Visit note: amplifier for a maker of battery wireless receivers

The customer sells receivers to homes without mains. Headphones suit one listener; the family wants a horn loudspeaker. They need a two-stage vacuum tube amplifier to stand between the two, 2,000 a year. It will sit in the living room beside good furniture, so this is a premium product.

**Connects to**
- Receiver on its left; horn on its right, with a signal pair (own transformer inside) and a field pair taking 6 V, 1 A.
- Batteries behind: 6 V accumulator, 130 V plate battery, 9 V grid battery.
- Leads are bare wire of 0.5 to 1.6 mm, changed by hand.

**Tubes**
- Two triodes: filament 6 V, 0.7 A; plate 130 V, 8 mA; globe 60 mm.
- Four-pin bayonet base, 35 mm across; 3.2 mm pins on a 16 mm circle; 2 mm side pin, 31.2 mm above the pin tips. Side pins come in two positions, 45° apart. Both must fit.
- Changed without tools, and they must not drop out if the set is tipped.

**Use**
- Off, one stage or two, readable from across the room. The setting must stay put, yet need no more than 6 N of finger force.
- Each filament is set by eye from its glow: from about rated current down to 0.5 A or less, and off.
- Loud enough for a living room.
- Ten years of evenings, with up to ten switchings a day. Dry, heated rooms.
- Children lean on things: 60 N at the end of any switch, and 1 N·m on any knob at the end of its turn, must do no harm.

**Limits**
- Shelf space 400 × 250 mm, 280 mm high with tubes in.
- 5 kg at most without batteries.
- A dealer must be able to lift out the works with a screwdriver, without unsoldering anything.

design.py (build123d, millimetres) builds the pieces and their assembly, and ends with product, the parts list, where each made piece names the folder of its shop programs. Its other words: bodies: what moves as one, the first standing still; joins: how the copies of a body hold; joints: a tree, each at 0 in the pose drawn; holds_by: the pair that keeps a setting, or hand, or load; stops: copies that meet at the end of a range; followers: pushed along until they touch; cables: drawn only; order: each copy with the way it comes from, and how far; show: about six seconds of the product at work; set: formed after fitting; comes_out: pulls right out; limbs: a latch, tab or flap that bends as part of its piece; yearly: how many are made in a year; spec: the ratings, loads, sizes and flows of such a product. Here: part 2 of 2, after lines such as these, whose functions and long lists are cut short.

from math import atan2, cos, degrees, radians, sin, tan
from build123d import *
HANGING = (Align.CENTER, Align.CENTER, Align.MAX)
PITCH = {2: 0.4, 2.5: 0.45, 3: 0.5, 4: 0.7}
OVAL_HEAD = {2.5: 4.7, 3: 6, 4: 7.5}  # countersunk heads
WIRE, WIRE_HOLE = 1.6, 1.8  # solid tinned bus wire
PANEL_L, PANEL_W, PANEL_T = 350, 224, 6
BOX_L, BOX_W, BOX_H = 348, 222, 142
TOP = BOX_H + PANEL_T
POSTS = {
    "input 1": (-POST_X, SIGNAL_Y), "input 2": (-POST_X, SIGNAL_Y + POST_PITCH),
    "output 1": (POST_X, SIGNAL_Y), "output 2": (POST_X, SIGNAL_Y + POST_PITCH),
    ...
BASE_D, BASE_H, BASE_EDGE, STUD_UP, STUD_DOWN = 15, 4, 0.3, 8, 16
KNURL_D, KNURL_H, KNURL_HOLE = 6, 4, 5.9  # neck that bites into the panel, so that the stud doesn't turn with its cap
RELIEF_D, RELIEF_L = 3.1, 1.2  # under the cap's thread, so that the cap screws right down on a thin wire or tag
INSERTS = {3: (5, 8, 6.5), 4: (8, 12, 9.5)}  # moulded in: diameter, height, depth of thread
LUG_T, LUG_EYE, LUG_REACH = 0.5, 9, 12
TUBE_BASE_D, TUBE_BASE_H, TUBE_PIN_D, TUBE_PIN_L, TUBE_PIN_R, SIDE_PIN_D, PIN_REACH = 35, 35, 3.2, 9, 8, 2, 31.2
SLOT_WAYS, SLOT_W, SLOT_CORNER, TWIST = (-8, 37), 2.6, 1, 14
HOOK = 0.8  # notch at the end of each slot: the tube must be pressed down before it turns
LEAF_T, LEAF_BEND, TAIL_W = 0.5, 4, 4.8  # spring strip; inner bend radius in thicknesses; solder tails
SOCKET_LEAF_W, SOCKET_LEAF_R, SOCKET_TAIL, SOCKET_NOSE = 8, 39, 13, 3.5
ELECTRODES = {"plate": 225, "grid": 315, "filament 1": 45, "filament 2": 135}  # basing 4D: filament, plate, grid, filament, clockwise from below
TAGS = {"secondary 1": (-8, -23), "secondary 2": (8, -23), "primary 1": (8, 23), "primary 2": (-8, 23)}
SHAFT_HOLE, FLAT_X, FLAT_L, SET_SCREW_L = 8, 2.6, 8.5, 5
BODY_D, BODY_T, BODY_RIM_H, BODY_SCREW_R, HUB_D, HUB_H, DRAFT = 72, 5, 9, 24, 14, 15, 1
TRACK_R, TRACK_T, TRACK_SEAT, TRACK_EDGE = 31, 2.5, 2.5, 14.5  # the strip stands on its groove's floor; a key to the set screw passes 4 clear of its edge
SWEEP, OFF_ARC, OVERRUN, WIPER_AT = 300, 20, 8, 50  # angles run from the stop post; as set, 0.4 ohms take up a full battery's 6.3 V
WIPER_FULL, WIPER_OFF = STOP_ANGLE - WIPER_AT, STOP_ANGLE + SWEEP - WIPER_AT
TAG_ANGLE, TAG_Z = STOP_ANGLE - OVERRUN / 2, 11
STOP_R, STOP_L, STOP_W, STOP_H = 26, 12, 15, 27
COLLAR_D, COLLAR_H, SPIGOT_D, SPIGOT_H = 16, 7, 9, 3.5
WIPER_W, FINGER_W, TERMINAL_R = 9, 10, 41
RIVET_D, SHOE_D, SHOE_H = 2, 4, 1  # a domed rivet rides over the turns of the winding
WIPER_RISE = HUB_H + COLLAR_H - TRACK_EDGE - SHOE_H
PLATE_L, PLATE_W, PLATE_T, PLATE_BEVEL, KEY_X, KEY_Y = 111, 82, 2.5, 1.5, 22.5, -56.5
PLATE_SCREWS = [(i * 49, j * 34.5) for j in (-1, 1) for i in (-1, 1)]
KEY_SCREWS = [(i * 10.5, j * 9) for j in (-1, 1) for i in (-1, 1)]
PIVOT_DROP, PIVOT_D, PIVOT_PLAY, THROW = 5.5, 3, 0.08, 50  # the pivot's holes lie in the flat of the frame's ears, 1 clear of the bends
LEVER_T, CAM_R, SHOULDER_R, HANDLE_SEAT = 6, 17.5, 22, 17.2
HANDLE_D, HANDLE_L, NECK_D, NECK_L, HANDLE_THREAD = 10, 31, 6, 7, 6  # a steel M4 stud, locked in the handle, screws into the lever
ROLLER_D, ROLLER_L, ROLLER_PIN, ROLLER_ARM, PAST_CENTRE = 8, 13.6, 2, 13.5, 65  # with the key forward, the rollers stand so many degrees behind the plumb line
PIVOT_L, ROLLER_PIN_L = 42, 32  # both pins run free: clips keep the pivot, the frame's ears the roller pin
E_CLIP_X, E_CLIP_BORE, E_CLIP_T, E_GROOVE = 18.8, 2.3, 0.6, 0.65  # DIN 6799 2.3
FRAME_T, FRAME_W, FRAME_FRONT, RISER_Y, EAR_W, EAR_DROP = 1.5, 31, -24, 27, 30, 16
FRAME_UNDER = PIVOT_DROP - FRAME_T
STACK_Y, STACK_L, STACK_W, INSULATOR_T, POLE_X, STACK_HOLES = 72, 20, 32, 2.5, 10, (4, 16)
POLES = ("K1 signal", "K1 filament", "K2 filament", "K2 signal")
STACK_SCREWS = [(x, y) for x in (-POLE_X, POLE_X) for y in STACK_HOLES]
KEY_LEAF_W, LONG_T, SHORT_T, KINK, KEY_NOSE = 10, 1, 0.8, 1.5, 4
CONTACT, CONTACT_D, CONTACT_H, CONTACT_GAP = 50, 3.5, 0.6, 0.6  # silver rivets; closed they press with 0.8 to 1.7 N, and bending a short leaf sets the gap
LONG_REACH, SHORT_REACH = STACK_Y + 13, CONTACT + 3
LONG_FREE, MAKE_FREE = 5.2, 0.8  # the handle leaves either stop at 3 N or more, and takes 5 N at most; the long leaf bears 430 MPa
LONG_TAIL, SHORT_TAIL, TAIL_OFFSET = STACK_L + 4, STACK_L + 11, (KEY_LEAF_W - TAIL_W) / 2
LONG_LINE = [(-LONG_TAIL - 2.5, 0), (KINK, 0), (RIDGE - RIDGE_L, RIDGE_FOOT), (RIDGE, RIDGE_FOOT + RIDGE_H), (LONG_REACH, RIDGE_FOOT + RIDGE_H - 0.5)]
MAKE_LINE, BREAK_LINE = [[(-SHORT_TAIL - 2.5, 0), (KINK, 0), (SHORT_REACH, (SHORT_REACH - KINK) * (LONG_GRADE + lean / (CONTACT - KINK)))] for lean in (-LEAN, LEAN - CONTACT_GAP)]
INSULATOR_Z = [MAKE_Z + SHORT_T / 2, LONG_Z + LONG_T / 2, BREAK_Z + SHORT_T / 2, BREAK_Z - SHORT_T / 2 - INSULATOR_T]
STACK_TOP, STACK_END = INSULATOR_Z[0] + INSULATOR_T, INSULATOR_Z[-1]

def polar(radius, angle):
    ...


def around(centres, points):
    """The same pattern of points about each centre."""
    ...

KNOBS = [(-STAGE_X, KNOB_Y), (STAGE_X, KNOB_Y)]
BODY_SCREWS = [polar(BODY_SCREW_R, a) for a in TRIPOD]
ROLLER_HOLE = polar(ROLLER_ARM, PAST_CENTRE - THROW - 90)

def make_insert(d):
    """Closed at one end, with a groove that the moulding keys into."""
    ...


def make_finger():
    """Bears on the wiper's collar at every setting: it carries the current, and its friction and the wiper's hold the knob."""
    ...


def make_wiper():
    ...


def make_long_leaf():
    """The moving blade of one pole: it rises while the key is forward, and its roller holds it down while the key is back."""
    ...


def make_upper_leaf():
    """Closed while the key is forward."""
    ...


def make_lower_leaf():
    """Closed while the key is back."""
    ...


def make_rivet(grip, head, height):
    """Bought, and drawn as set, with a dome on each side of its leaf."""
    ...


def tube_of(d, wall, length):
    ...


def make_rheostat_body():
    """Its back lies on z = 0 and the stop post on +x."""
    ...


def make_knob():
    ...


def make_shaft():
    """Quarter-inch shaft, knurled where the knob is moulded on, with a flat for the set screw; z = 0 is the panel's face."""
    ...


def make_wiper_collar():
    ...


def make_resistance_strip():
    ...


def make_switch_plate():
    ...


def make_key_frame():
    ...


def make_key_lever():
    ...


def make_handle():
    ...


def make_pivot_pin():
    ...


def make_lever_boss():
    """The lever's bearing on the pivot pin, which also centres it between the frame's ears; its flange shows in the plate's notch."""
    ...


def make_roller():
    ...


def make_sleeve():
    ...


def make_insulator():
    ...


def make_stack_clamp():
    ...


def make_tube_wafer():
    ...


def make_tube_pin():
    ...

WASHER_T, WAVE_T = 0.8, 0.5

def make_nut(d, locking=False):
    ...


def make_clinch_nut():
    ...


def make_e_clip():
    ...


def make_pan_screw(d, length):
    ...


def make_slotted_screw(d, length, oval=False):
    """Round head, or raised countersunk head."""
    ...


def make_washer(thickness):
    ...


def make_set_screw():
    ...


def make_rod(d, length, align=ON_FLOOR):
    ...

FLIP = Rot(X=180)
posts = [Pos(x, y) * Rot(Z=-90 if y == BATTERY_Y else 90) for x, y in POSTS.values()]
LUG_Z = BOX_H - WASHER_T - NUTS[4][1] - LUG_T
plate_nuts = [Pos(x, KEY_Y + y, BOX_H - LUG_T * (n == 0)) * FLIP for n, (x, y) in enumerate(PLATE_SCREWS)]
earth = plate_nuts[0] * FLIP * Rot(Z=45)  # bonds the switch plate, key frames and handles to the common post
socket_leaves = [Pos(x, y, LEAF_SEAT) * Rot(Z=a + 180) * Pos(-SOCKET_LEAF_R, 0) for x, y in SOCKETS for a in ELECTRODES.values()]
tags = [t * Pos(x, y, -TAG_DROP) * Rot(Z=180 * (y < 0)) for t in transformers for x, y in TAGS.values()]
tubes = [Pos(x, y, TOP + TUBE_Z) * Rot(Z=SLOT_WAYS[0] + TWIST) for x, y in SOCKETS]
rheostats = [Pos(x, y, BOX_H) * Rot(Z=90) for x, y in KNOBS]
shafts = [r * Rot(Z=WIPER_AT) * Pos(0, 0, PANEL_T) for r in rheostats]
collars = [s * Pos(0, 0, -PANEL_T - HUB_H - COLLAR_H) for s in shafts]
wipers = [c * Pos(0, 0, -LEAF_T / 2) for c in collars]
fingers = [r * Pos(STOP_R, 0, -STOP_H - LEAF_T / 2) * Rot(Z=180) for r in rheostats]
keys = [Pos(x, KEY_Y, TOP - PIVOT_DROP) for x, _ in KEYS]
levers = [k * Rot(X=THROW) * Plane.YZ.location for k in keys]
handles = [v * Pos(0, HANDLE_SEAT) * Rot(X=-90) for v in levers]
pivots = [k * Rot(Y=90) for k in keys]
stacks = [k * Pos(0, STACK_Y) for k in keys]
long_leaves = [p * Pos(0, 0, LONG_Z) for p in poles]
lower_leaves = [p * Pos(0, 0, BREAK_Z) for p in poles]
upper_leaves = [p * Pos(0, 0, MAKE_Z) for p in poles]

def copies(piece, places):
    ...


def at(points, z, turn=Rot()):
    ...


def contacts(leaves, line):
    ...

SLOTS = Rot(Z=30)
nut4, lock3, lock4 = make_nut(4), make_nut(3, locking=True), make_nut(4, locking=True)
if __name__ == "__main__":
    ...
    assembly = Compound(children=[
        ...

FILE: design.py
        *copies(make_tube_wafer(), tubes),  # Tube wafer
        *copies(make_tube_pin(), [t * Pos(*polar(TUBE_PIN_R, a)) for t in tubes for a in ELECTRODES.values()]),  # Tube pin
        *copies(make_rheostat_body(), rheostats),  # Rheostat body
        *copies(make_resistance_strip(), rheostats),  # Resistance strip
        *copies(make_slotted_screw(4, 16), at(around(KNOBS, BODY_SCREWS), TOP, SLOTS)),  # Rheostat screw

        *copies(make_washer(WAVE_T), at(around(KNOBS, BODY_SCREWS), BOX_H - BODY_T, FLIP)),  # Spring washer
        *copies(nut4, at(around(KNOBS, BODY_SCREWS), BOX_H - BODY_T - WAVE_T, FLIP)),  # Rheostat nut
        *copies(make_knob(), at(KNOBS, TOP)),  # Knob
        *copies(make_shaft(), shafts),  # Shaft
        *copies(make_wiper_collar(), collars),  # Wiper collar
        *copies(make_set_screw(), [c * Pos(-FLAT_X - SET_SCREW_L, 0, COLLAR_H / 2) * Rot(Y=-90) for c in collars]),  # Set screw
        *copies(make_wiper(), wipers),  # Wiper
        *copies(make_rivet(LEAF_T, SHOE_D, SHOE_H), [w * Pos(TRACK_R, 0, WIPER_RISE) for w in wipers]),  # Wiper shoe
        *copies(make_finger(), fingers),  # Contact finger
        *copies(make_pan_screw(3, 6), [f * Pos(0, 0, -LEAF_T / 2) * FLIP for f in fingers]),  # Finger screw
        *copies(make_insert(3), [r * Pos(STOP_R, 0, -STOP_H) for r in rheostats]),  # Finger insert
        Pos(0, KEY_Y, TOP) * make_switch_plate(),  # Switch plate-1
        *copies(make_slotted_screw(4, 16, oval=True), at(around([(0, KEY_Y)], PLATE_SCREWS), TOP + PLATE_T, SLOTS)),  # Plate screw
        *copies(lock4, plate_nuts),  # Plate nut
        *copies(make_key_frame(), keys),  # Key frame
        *copies(make_clinch_nut(), [k * Pos(x, y, FRAME_UNDER) * FLIP for k in keys for x, y in KEY_SCREWS]),  # Key nut
        *copies(make_slotted_screw(3, 6, oval=True), [k * Pos(x, y, PIVOT_DROP + PLATE_T) * SLOTS for k in keys for x, y in KEY_SCREWS]),  # Key screw
        *copies(make_key_lever(), levers),  # Key lever
        *copies(make_handle(), handles),  # Handle
        *copies(make_rod(4, 2 * HANDLE_THREAD, HANGING), [h * Pos(0, 0, HANDLE_THREAD) for h in handles]),  # Handle stud
        *copies(make_pivot_pin(), pivots),  # Pivot pin
        *copies(make_e_clip(), [p * side * Pos(0, 0, E_CLIP_X) for p in pivots for side in (FLIP, Rot())]),  # Pivot clip
        *copies(make_lever_boss(), [v * side * Pos(0, 0, LEVER_T / 2) for v in levers for side in (FLIP, Rot())]),  # Lever boss
        *copies(make_rod(ROLLER_PIN, ROLLER_PIN_L), [v * Pos(*ROLLER_HOLE, -ROLLER_PIN_L / 2) for v in levers]),  # Roller pin
        *copies(make_roller(), [v * Pos(*ROLLER_HOLE) * side * Pos(0, 0, POLE_X - ROLLER_L / 2) for v in levers for side in (FLIP, Rot())]),  # Roller
        *copies(make_long_leaf(), long_leaves),  # Long leaf
        *copies(make_lower_leaf(), lower_leaves),  # Lower leaf
        *copies(make_upper_leaf(), upper_leaves),  # Upper leaf
        *copies(make_rivet(LONG_T, CONTACT_D, CONTACT_H), contacts(long_leaves, LONG_LINE)),  # Moving contact
        *copies(make_rivet(SHORT_T, CONTACT_D, CONTACT_H), contacts(upper_leaves, MAKE_LINE) + contacts(lower_leaves, BREAK_LINE)),  # Fixed contact
        *copies(make_insulator(), [s * Pos(0, 0, z) for z in INSULATOR_Z for s in stacks]),  # Insulator
        *copies(make_sleeve(), [s * Pos(x, y, STACK_END) for s in stacks for x, y in STACK_SCREWS]),  # Sleeve
        *copies(make_stack_clamp(), [s * Pos(0, 0, STACK_END - FRAME_T) for s in stacks]),  # Stack clamp
        *copies(make_slotted_screw(2.5, 20, oval=True), [s * Pos(x, y, STACK_TOP + FRAME_T) for s in stacks for x, y in STACK_SCREWS]),  # Stack screw
        *copies(tube_of(6, 1.65, WAVE_T), [s * Pos(x, y, STACK_END - FRAME_T) * FLIP for s in stacks for x, y in STACK_SCREWS]),  # Stack washer
        *copies(make_nut(2.5), [s * Pos(x, y, STACK_END - FRAME_T - WAVE_T) * FLIP for s in stacks for x, y in STACK_SCREWS]),  # Stack nut
    ])


# The product

def names(piece, count, first=1):
    return [f"{piece}-{n}" for n in range(first, first + count)]


def spot(place, x=0, y=0, z=0):
    return [round(v, 2) for v in (place * Pos(x, y, z)).position]


def made(folder, material, finish, **more):
    return {"folder": folder, "material": material, "finish": finish, **more}


def thread(d, start, end, male=True):
    return {"male": male, "d": d, "pitch": PITCH[d], "from": start, "to": end}

def slotted(head, d, length):
    under_head = (d - OVAL_HEAD[d]) / 2 if head == "raised countersunk" else 0
    return {"bought": f"slotted {head} head screw M{d}x{length}", "material": "brass", "finish": "nickel", "threads": [thread(d, [0, 0, under_head], [0, 0, -length])]}


def put(pieces, way=None, travel=40, **more):
    step = {"put": [pieces] if isinstance(pieces, str) else pieces, **more}
    return {**step, "from": way, "travel": travel} if way else step


UP, DOWN, EAST, WEST = [0, 0, 1], [0, 0, -1], [1, 0, 0], [-1, 0, 0]
TRIODE = {"bought": "globe triode valve, UV base, filament 6 V 0.7 A, plate 130 V 8 mA"}
TRANSFORMER = {"bought": "audio transformer 1:3, primary 50 H"}
BRONZE = dict(material="phosphor bronze", flexible=True)
SILVER = {"material": "silver", "finish": "silver", "set": True}
CONTACTS = {"Long": names("Moving contact", 4), "Upper": names("Fixed contact", 4), "Lower": names("Fixed contact", 4, 5)}


def tube_parts(n):
    return [f"Tube {part}-{n}" for part in ("base", "wafer", "bulb", "anode", "grid", "filament")] + names("Tube pin", 4, 4 * n - 3)

def key_steps(n):
    first, second, four = 2 * n - 1, 2 * n, 4 * n - 3
    insulators = [put(f"Insulator-{2 * layer + n}", DOWN) for layer in range(len(INSULATOR_Z))]
    leaves = {kind: [step for k in (first, second) for step in (pair(f"{kind} blade {k}", f"{kind} leaf-{k}", rivets[k - 1], UP), put(f"@{kind} blade {k}", DOWN))]
              for kind, rivets in CONTACTS.items()}
    lever = [put(f"Key lever-{n}"), put(f"Lever boss-{first}", WEST), put(f"Lever boss-{second}", EAST),
             put(f"Roller pin-{n}", EAST), put(f"Roller-{first}", WEST), put(f"Roller-{second}", EAST)]
    return [put(f"Key frame-{n}"), put(names("Key nut", 4, four), DOWN), {"group": f"lever {n}", "steps": lever}, put(f"@lever {n}", DOWN),
            put(f"Pivot pin-{n}", EAST, 50), put(names("Pivot clip", 2, first), UP, 15), put(names("Stack screw", 4, four), UP),
            insulators[0], put(names("Sleeve", 4, four), DOWN), *leaves["Upper"], insulators[1], *leaves["Long"], insulators[2], *leaves["Lower"], insulators[3],
            put(f"Stack clamp-{n}", DOWN), put(names("Stack washer", 4, four), DOWN), put(names("Stack nut", 4, four), DOWN)]


def shelf_steps(n):
    four, two = 4 * n - 3, 2 * n - 1
    return [put(f"Shelf-{n}"), put(names("Socket leaf", 4, four), UP), put(names("Leaf screw", 4, four), UP), put(names("Leaf nut", 4, four), DOWN),
            put([f"Transformer core-{n}", f"Transformer coil-{n}", *names("Transformer tag", 4, four)], DOWN),
            put(names("Foot screw", 2, two), UP), put(names("Foot nut", 2, two), DOWN, 60)]


def limbs(kind, places, reach, swing):
    return [{"name": f"{kind.lower()} leaf {n}", "of": f"{kind} leaf-{n}", "box": [[KINK, -KEY_LEAF_W, -5], [reach + 1, KEY_LEAF_W, 5]], "at": spot(place, KINK), "axis": WEST, "range": swing,
             "with": [CONTACTS[kind][n - 1]]}
            for n, place in enumerate(places, 1)]


def pair(group, first, second, way, **more):
    return {"group": group, "steps": [put(first), put(second, way, **more)]}


# Wiring: square-bent bus wire, soldered into the holes of lugs, tags and tails before the panel goes on the box
# Runs that share a terminal are soldered to one drop, and those at 130 V are sleeved; all are drawn whole and bare

TERMINALS = {
    **{post: spot(p, LUG_REACH, 0, LUG_Z + LUG_T / 2) for post, p in zip(POSTS, posts)},
    **{name: spot(p, -SOCKET_TAIL, 0, LEAF_T / 2) for name, p in zip([f"V{n} {e}" for n in (1, 2) for e in ELECTRODES], socket_leaves)},
    **{name: spot(p) for name, p in zip([f"T{n} {tag}" for n in (1, 2) for tag in TAGS], tags)},
    **{f"R{n} winding": spot(r, *polar(TERMINAL_R, TAG_ANGLE), -TAG_Z - LUG_T / 2) for n, r in enumerate(rheostats, 1)},
    **{f"R{n} finger": spot(f, STOP_R - TERMINAL_R) for n, f in enumerate(fingers, 1)},
    **{f"{pole} pole": spot(p, -LONG_TAIL, -TAIL_OFFSET) for pole, p in zip(POLES, long_leaves)},
    **{f"{pole} on": spot(p, -SHORT_TAIL, -TAIL_OFFSET) for pole, p in zip(POLES, upper_leaves)},
    **{f"{pole} off": spot(p, -SHORT_TAIL, TAIL_OFFSET) for pole, p in zip(POLES, lower_leaves)},
    "earth": spot(earth, LUG_REACH, 0, LUG_T / 2),
}
RUNS = [  # from, to, height of the run, y of its crosswise leg; V tube, T transformer, R rheostat, K key
    # filaments and field
    ("A plus", "K1 filament pole", 98, 76),
    ("K1 filament on", "V1 filament 1", 103, 70),
    ("K1 filament on", "K2 filament pole", 103, 46.5),
    ("K2 filament pole", "field 1", 103, 11),
    ("K2 filament on", "V2 filament 2", 108, 70),
    ("V1 filament 2", "R1 winding", 103, -19),
    ("V2 filament 1", "R2 winding", 108, 4),
    ("R1 finger", "common", 86, -15),
    ("R2 finger", "R1 finger", 98, -15),
    ("field 2", "R2 finger", 86, -15),
    ("earth", "R1 finger", 108, -82),
    # first stage
    ("input 1", "K1 signal on", 98, 64),
    ("K1 signal pole", "T1 primary 1", 86, 56),
    ("input 2", "T1 primary 2", 108, 56),
    ("K1 signal off", "T1 primary 2", 108, 56),
    ("T1 secondary 1", "V1 grid", 98, 10),
    ("T1 secondary 2", "T2 secondary 2", 86, 10),
    ("V1 plate", "K2 signal pole", 108, 3),
    ("K2 signal off", "output 1", 108, -65),
    # second stage
    ("K2 signal on", "T2 primary 2", 103, 56),
    ("B plus", "T2 primary 1", 108, 76),
    ("T2 secondary 1", "V2 grid", 98, 10),
    ("T2 secondary 2", "C minus", 86, 10),
    ("V2 plate", "output 1", 108, -65),
    ("output 2", "T2 primary 1", 81, 56),
]


def bus_wire(start, end, height, lane, bend=2):
    a, b = Vector(TERMINALS[start]), Vector(TERMINALS[end])
    route = [a, Vector(a.X, a.Y, height), Vector(a.X, lane, height), Vector(b.X, lane, height), Vector(b.X, b.Y, height), b]
    corners = [a, *[q for p, q in zip(route, route[1:]) if (q - p).length > 1]]
    through = []
    for p, q in zip(corners, corners[1:]):
        way = (q - p).normalized()
        through += [["frame", list(point), list(way)] for point in (p if p is a else p + way * bend, q if q is b else q - way * bend)]
    return {"d": WIRE, "finish": "tin", "through": through}


panel_steps = [
    put("Panel-1"), put("Nameplate-1", UP), put(names("Nameplate screw", 2), UP),
    put(names("Post stud", 10), UP), *[put(names(part, 10), DOWN) for part in ("Post washer", "Post nut", "Lug", "Lug nut")],
    put(names("Socket shell", 2), UP), put(names("Flange screw", 6), UP),
    put("Switch plate-1", UP), put(names("Plate screw", 4), UP), put("Lug-11", DOWN), put(names("Plate nut", 4), DOWN),
    *[step for n in (1, 2) for step in ({"group": f"key {n}", "steps": key_steps(n)}, put(f"@key {n}", DOWN))],
    put(names("Key screw", 8), UP),
    *[step for n in (1, 2) for step in (pair(f"handle {n}", f"Handle-{n}", f"Handle stud-{n}", [0, *polar(1, THROW - 90)]), put(f"@handle {n}", [0, *polar(1, THROW + 90)]))],
    *[step for n in (1, 2) for step in (
        {"group": f"rheostat {n}", "steps": [put(f"Rheostat body-{n}"), put(f"Finger insert-{n}", DOWN), put(f"Resistance strip-{n}", DOWN)]}, put(f"@rheostat {n}", DOWN))],
    put(names("Rheostat screw", 6), UP), put(names("Spring washer", 6), DOWN), put(names("Rheostat nut", 6), DOWN),
    *[step for n in (1, 2) for step in (
        pair(f"knob {n}", f"Shaft-{n}", f"Knob-{n}", UP), put(f"@knob {n}", UP),
        {"group": f"wiper {n}", "steps": [put(f"Wiper-{n}"), put(f"Wiper shoe-{n}", UP), put(f"Wiper collar-{n}", UP)]}, put(f"@wiper {n}", DOWN))],
    put(names("Set screw", 2), [*polar(1, WIPER_AT - 90), 0], 35), put(names("Contact finger", 2), DOWN), put(names("Finger screw", 2), DOWN),
    put(names("Shelf screw", 6), UP), put(names("Socket guard", 2), DOWN), put(names("Spacer", 6), DOWN),
    *[step for n in (1, 2) for step in ({"group": f"shelf {n}", "steps": shelf_steps(n)}, put(f"@shelf {n}", DOWN))],
    put(names("Shelf nut", 6), DOWN, 60),
]

product = {
    "name": "Two-stage triode audio amplifier",
    "yearly": 2000,
    "pieces": {
        "Long wall": made("long_wall", "mahogany", "mahogany"),
        "End wall": made("end_wall", "mahogany", "mahogany"),
        "Bottom": made("bottom", "plywood", "plywood"),
        "Panel": made("panel", "phenolic laminate", "#141214 plastic"),
        "Nameplate": made("nameplate", "brass C260", "nickel"),
        "Post stud": made("post_stud", "brass C260", "brass", threads=[thread(4, [0, 0, -STUD_DOWN], [0, 0, -KNURL_H - PITCH[4]]), thread(4, [0, 0, BASE_H + RELIEF_L], [0, 0, BASE_H + STUD_UP])]),
        "Post cap": made("post_cap", "bakelite", "black plastic"),
        "Lug": made("lug", "brass C260", "tin"),
        "Socket shell": made("socket_shell", "brass C260", "nickel"),
        "Shelf": made("shelf", "phenolic laminate", "#5a3a22 plastic"),
        "Socket guard": made("socket_guard", "phenolic laminate", "#5a3a22 plastic"),
        "Spacer": made("spacer", "brass C360", "brass"),
        "Socket leaf": made("socket_leaf", finish="tin", **BRONZE),
        "Rheostat body": made("rheostat_body", "bakelite", "#3a2418 plastic"),
        "Knob": made("knob", "bakelite", "black plastic"),
        "Shaft": made("shaft", "brass C360", "brass"),
        "Wiper collar": made("wiper_collar", "brass C360", "brass"),
        "Wiper": made("wiper", finish="bronze", **BRONZE),
        "Contact finger": made("finger", finish="bronze", **BRONZE),
        "Switch plate": made("switch_plate", "brass C260", "nickel"),
        "Key frame": made("key_frame", "mild steel S235", "zinc steel"),
        "Key lever": made("key_lever", "brass C260", "nickel", threads=[thread(4, [0, HANDLE_SEAT, 0], [0, HANDLE_SEAT - HANDLE_THREAD - 1.5, 0], male=False)]),
        "Handle": made("handle", "brass C360", "nickel", threads=[thread(4, [0, 0, 0], [0, 0, HANDLE_THREAD + 1.5], male=False)]),
        "Pivot pin": made("pivot_pin", "steel C45", "blackened steel"),
        "Lever boss": made("lever_boss", "brass C360", "nickel"),
        "Roller": made("roller", "phenolic laminate", "#5a3a22 plastic"),
        "Long leaf": made("long_leaf", "phosphor bronze", "tin"),
        "Lower leaf": made("lower_leaf", finish="tin", **BRONZE),
        "Upper leaf": made("upper_leaf", finish="tin", **BRONZE),
        "Insulator": made("insulator", "bakelite", "#3a2418 plastic"),
        "Sleeve": made("sleeve", "phenolic laminate", "#5a3a22 plastic"),
        "Stack clamp": made("stack_clamp", "brass C260", "brass"),
        "Tube bulb": {**TRIODE, "material": "glass", "finish": "clear", "grams": 35},
        "Tube anode": {**TRIODE, "material": "nickel", "finish": "blackened steel", "grams": 4},
        "Tube grid": {**TRIODE, "material": "nickel", "finish": "nickel", "grams": 1},
        "Tube filament": {**TRIODE, "material": "nickel", "finish": "copper"},  # oxide-coated platinum-nickel ribbon
        "Tube base": {**TRIODE, "material": "brass", "finish": "nickel", "grams": 16},
        "Tube wafer": {**TRIODE, "material": "bakelite", "finish": "black plastic", "grams": 5},
        "Tube pin": {**TRIODE, "material": "brass", "finish": "nickel", "grams": 0.6},
        "Transformer core": {**TRANSFORMER, "material": "steel", "finish": "blackened steel", "grams": 300},  # silicon-steel laminations in a strap
        "Transformer coil": {**TRANSFORMER, "material": "paper", "finish": "#8a5a2b paint", "grams": 130},  # copper in varnished paper
        "Transformer tag": {**TRANSFORMER, "material": "brass", "finish": "tin"},
        "Resistance strip": {"bought": "wire-wound resistance strip 6 ohm 2 A on glass fibre", "material": "nichrome", "finish": "steel", "grams": 14},
        **{f"{use} insert": {"bought": f"knurled mould-in insert M{d}, closed end", "material": "brass", "finish": "brass", "threads": [thread(d, [0, 0, 0], [0, 0, INSERTS[d][2]], male=False)]}
           for use, d in (("Post", 4), ("Finger", 3))},
        "Moving contact": {"bought": f"silver contact rivet, head {CONTACT_D}, for strip {LONG_T}", **SILVER},
        "Fixed contact": {"bought": f"silver contact rivet, head {CONTACT_D}, for strip {SHORT_T}", **SILVER},
        "Wiper shoe": {"bought": f"brass dome head rivet, head {SHOE_D}, for strip {LEAF_T}", "material": "brass", "finish": "brass", "set": True},
        "Panel screw": {"bought": "WOOD 3x20", "finish": "#5c4526 paint"},
        "Nameplate screw": slotted("round", 2, 6),
        "Flange screw": slotted("round", 2.5, 6),
        "Shelf screw": slotted("round", 4, 25),
        "Rheostat screw": slotted("round", 4, 16),
        "Plate screw": slotted("raised countersunk", 4, 16),
        "Key screw": slotted("raised countersunk", 3, 6),
        "Leaf screw": {"bought": "ISO7045 M3x10"},
        "Foot screw": {"bought": "ISO7045 M3x10"},
        "Finger screw": {"bought": "ISO7045 M3x6"},
        "Stack screw": slotted("raised countersunk", 2.5, 20),
        "Set screw": {"bought": f"ISO4026 M4x{SET_SCREW_L}"},
        "Handle stud": {"bought": f"ROD M4x{2 * HANDLE_THREAD}"},  # class 10.9, which the name can't say
        "Pivot clip": {"bought": f"DIN6799 {E_CLIP_BORE}"},
        "Roller pin": {"bought": f"ISO2338 {ROLLER_PIN}x{ROLLER_PIN_L}"},
        "Post washer": {"bought": "ISO7089 M4"},
        "Spring washer": {"bought": "DIN137 M4"},
        "Key nut": {"bought": "CLINCH M3"},
        "Stack washer": {"bought": "DIN137 M2.5"},
        "Stack nut": {"bought": "ISO4032 M2.5"},
        **{f"{use} nut": {"bought": "ISO4032 M4"} for use in ("Post", "Lug", "Rheostat")},
        **{f"{use} nut": {"bought": "ISO10511 M4"} for use in ("Shelf", "Plate")},
        **{f"{use} nut": {"bought": "ISO10511 M3"} for use in ("Leaf", "Foot")},
    },
    "bodies": {  # rollers and roller pins also spin freely
        "frame": ["Panel-1"],
        **{f"lever {n}": [f"Key lever-{n}", f"Handle-{n}", f"Handle stud-{n}", f"Roller pin-{n}", *names("Roller", 2, 2 * n - 1), *names("Lever boss", 2, 2 * n - 1)] for n in (1, 2)},
        **{f"cap {n}": [f"Post cap-{n}", f"Post insert-{n}"] for n in range(1, 11)},
        **{f"rotor {n}": [f"{part}-{n}" for part in ("Knob", "Shaft", "Wiper collar", "Set screw", "Wiper", "Wiper shoe")] for n in (1, 2)},
    },
    "joins": [  # key, finger and set screws and handle studs are locked with varnish in their threads, which is no join here
        *[[long, end, "glue"] for long in names("Long wall", 2) for end in names("End wall", 2)],
        *[["Bottom-1", wall, "glue"] for wall in names("Long wall", 2) + names("End wall", 2)],
        *[[stud, "Panel-1", "press"] for stud in names("Post stud", 10)],
        *[[nut, f"Key frame-{n}", "press"] for n in (1, 2) for nut in names("Key nut", 4, 4 * n - 3)],
        *[[boss, f"Key lever-{n}", "press"] for n in (1, 2) for boss in names("Lever boss", 2, 2 * n - 1)],
        *[[rivet, f"{kind} leaf-{n}", "stake"] for kind, rivets in CONTACTS.items() for n, rivet in enumerate(rivets, 1)],
        *[[cap, insert, "overmould"] for cap, insert in zip(names("Post cap", 10), names("Post insert", 10))],
        *[[f"{a}-{n}", f"{b}-{n}", how] for n in (1, 2) for a, b, how in (
            ("Knob", "Shaft", "overmould"), ("Rheostat body", "Finger insert", "overmould"),
            ("Wiper", "Wiper collar", "solder"), ("Wiper shoe", "Wiper", "stake"), ("Tube wafer", "Tube base", "crimp"),
            ("Resistance strip", "Rheostat body", "glue"), ("Tube bulb", "Tube base", "glue"),  # heat-proof cement
            ("Tube anode", "Tube bulb", "press"), ("Tube grid", "Tube bulb", "press"), ("Tube filament", "Tube bulb", "press"))],  # fused into the glass
    ],
    "joints": [  # each tube also twists out of its bayonet; that move stands in the order
        *[{"name": f"key {n}", "type": "hinge", "on": "frame", "moves": f"lever {n}", "at": spot(keys[n - 1]), "axis": EAST, "range": [-2 * THROW, 0],
           "holds_by": [f"Long leaf-{2 * n}", f"Roller-{2 * n}"]} for n in (1, 2)],
        *[{"name": f"rheostat {n}", "type": "hinge", "on": "frame", "moves": f"rotor {n}", "at": spot(rheostats[n - 1]), "axis": UP,
           "range": [WIPER_FULL, WIPER_OFF], "holds_by": [f"Contact finger-{n}", f"Wiper collar-{n}"]} for n in (1, 2)],
        *[{"name": f"{post} cap", "type": "screw", "on": "frame", "moves": f"cap {n}", "at": [x, y, TOP], "axis": UP, "pitch": PITCH[4], "range": [0, 12 * 360], "comes_out": True}
          for n, (post, (x, y)) in enumerate(POSTS.items(), 1)],
    ],
    "stops": [
        *[{"joint": f"key {n}", "at": end, "between": [f"Key lever-{n}", f"Key frame-{n}"]} for n in (1, 2) for end in (-2 * THROW, 0)],
        *[{"joint": f"rheostat {n}", "at": end, "between": [f"Wiper-{n}", f"Rheostat body-{n}"]} for n in (1, 2) for end in (WIPER_FULL, WIPER_OFF)],
    ],
    "limbs": [
        *limbs("Long", long_leaves, LONG_REACH, [-8, 0.5]), *limbs("Lower", lower_leaves, SHORT_REACH, [-7.5, 0]), *limbs("Upper", upper_leaves, SHORT_REACH, [-MAKE_FREE, 0.5])],
    "followers": [follower for n, moving in enumerate(CONTACTS["Long"], 1) for follower in (
        {"joint": f"long leaf {n}", "between": [f"long leaf {n}", f"Roller-{n}"], "toward": 1},
        {"joint": f"lower leaf {n}", "between": [CONTACTS["Lower"][n - 1], moving], "toward": 1},
        {"joint": f"upper leaf {n}", "between": [CONTACTS["Upper"][n - 1], moving], "toward": -1})],
    "cables": [bus_wire(*run) for run in RUNS],
    "order": [  # caps, knobs and rheostat bodies are moulded round their inserts and shafts, not put on
        put("End wall-1"), put("Bottom-1", EAST), put("End wall-2", EAST), put("Long wall-1", [0, -1, 0]), put("Long wall-2", [0, 1, 0]),
        {"group": "panel", "steps": panel_steps}, put("@panel", UP, 100), put(names("Panel screw", 8), UP),
        *[step for n in range(1, 11) for step in (pair(f"moulded cap {n}", f"Post insert-{n}", f"Post cap-{n}", UP), put(f"@moulded cap {n}", UP))],
        *[put(tube_parts(n), turn={"at": spot(tube, y=1000), "axis": EAST, "angle": degrees(atan2(HOOK, 1000))},  # pressed down out of the notch, twisted, lifted
              path=[[0, 0, -0.2], [0, 0, 50]], lead=0.2 * 360 / TWIST, at=spot(tube)) for n, tube in enumerate(tubes, 1)],
    ],
    "show": [
        {"move": {"key 1": -2 * THROW, "key 2": -2 * THROW, "rheostat 1": WIPER_OFF, "rheostat 2": WIPER_OFF}, "seconds": 1.2},
        {"move": {"key 1": 0}, "seconds": 0.7},
        {"move": {"key 2": 0}, "seconds": 0.7},
        {"move": {"rheostat 1": 0, "rheostat 2": 0}, "seconds": 1.8},
        {"light": True, "seconds": 1.6},
    ],
    "spec": {"size": [PANEL_L, PANEL_W, None], "grams": 4200, "volts": 130, "watts": 17,  # two DC supplies: 16 mA at 130 V and 2.4 A at 6 V
             "loads": [{"joint": "key 1", "newtons": 60}, {"joint": "rheostat 1", "newton_metres": 1}]},
}
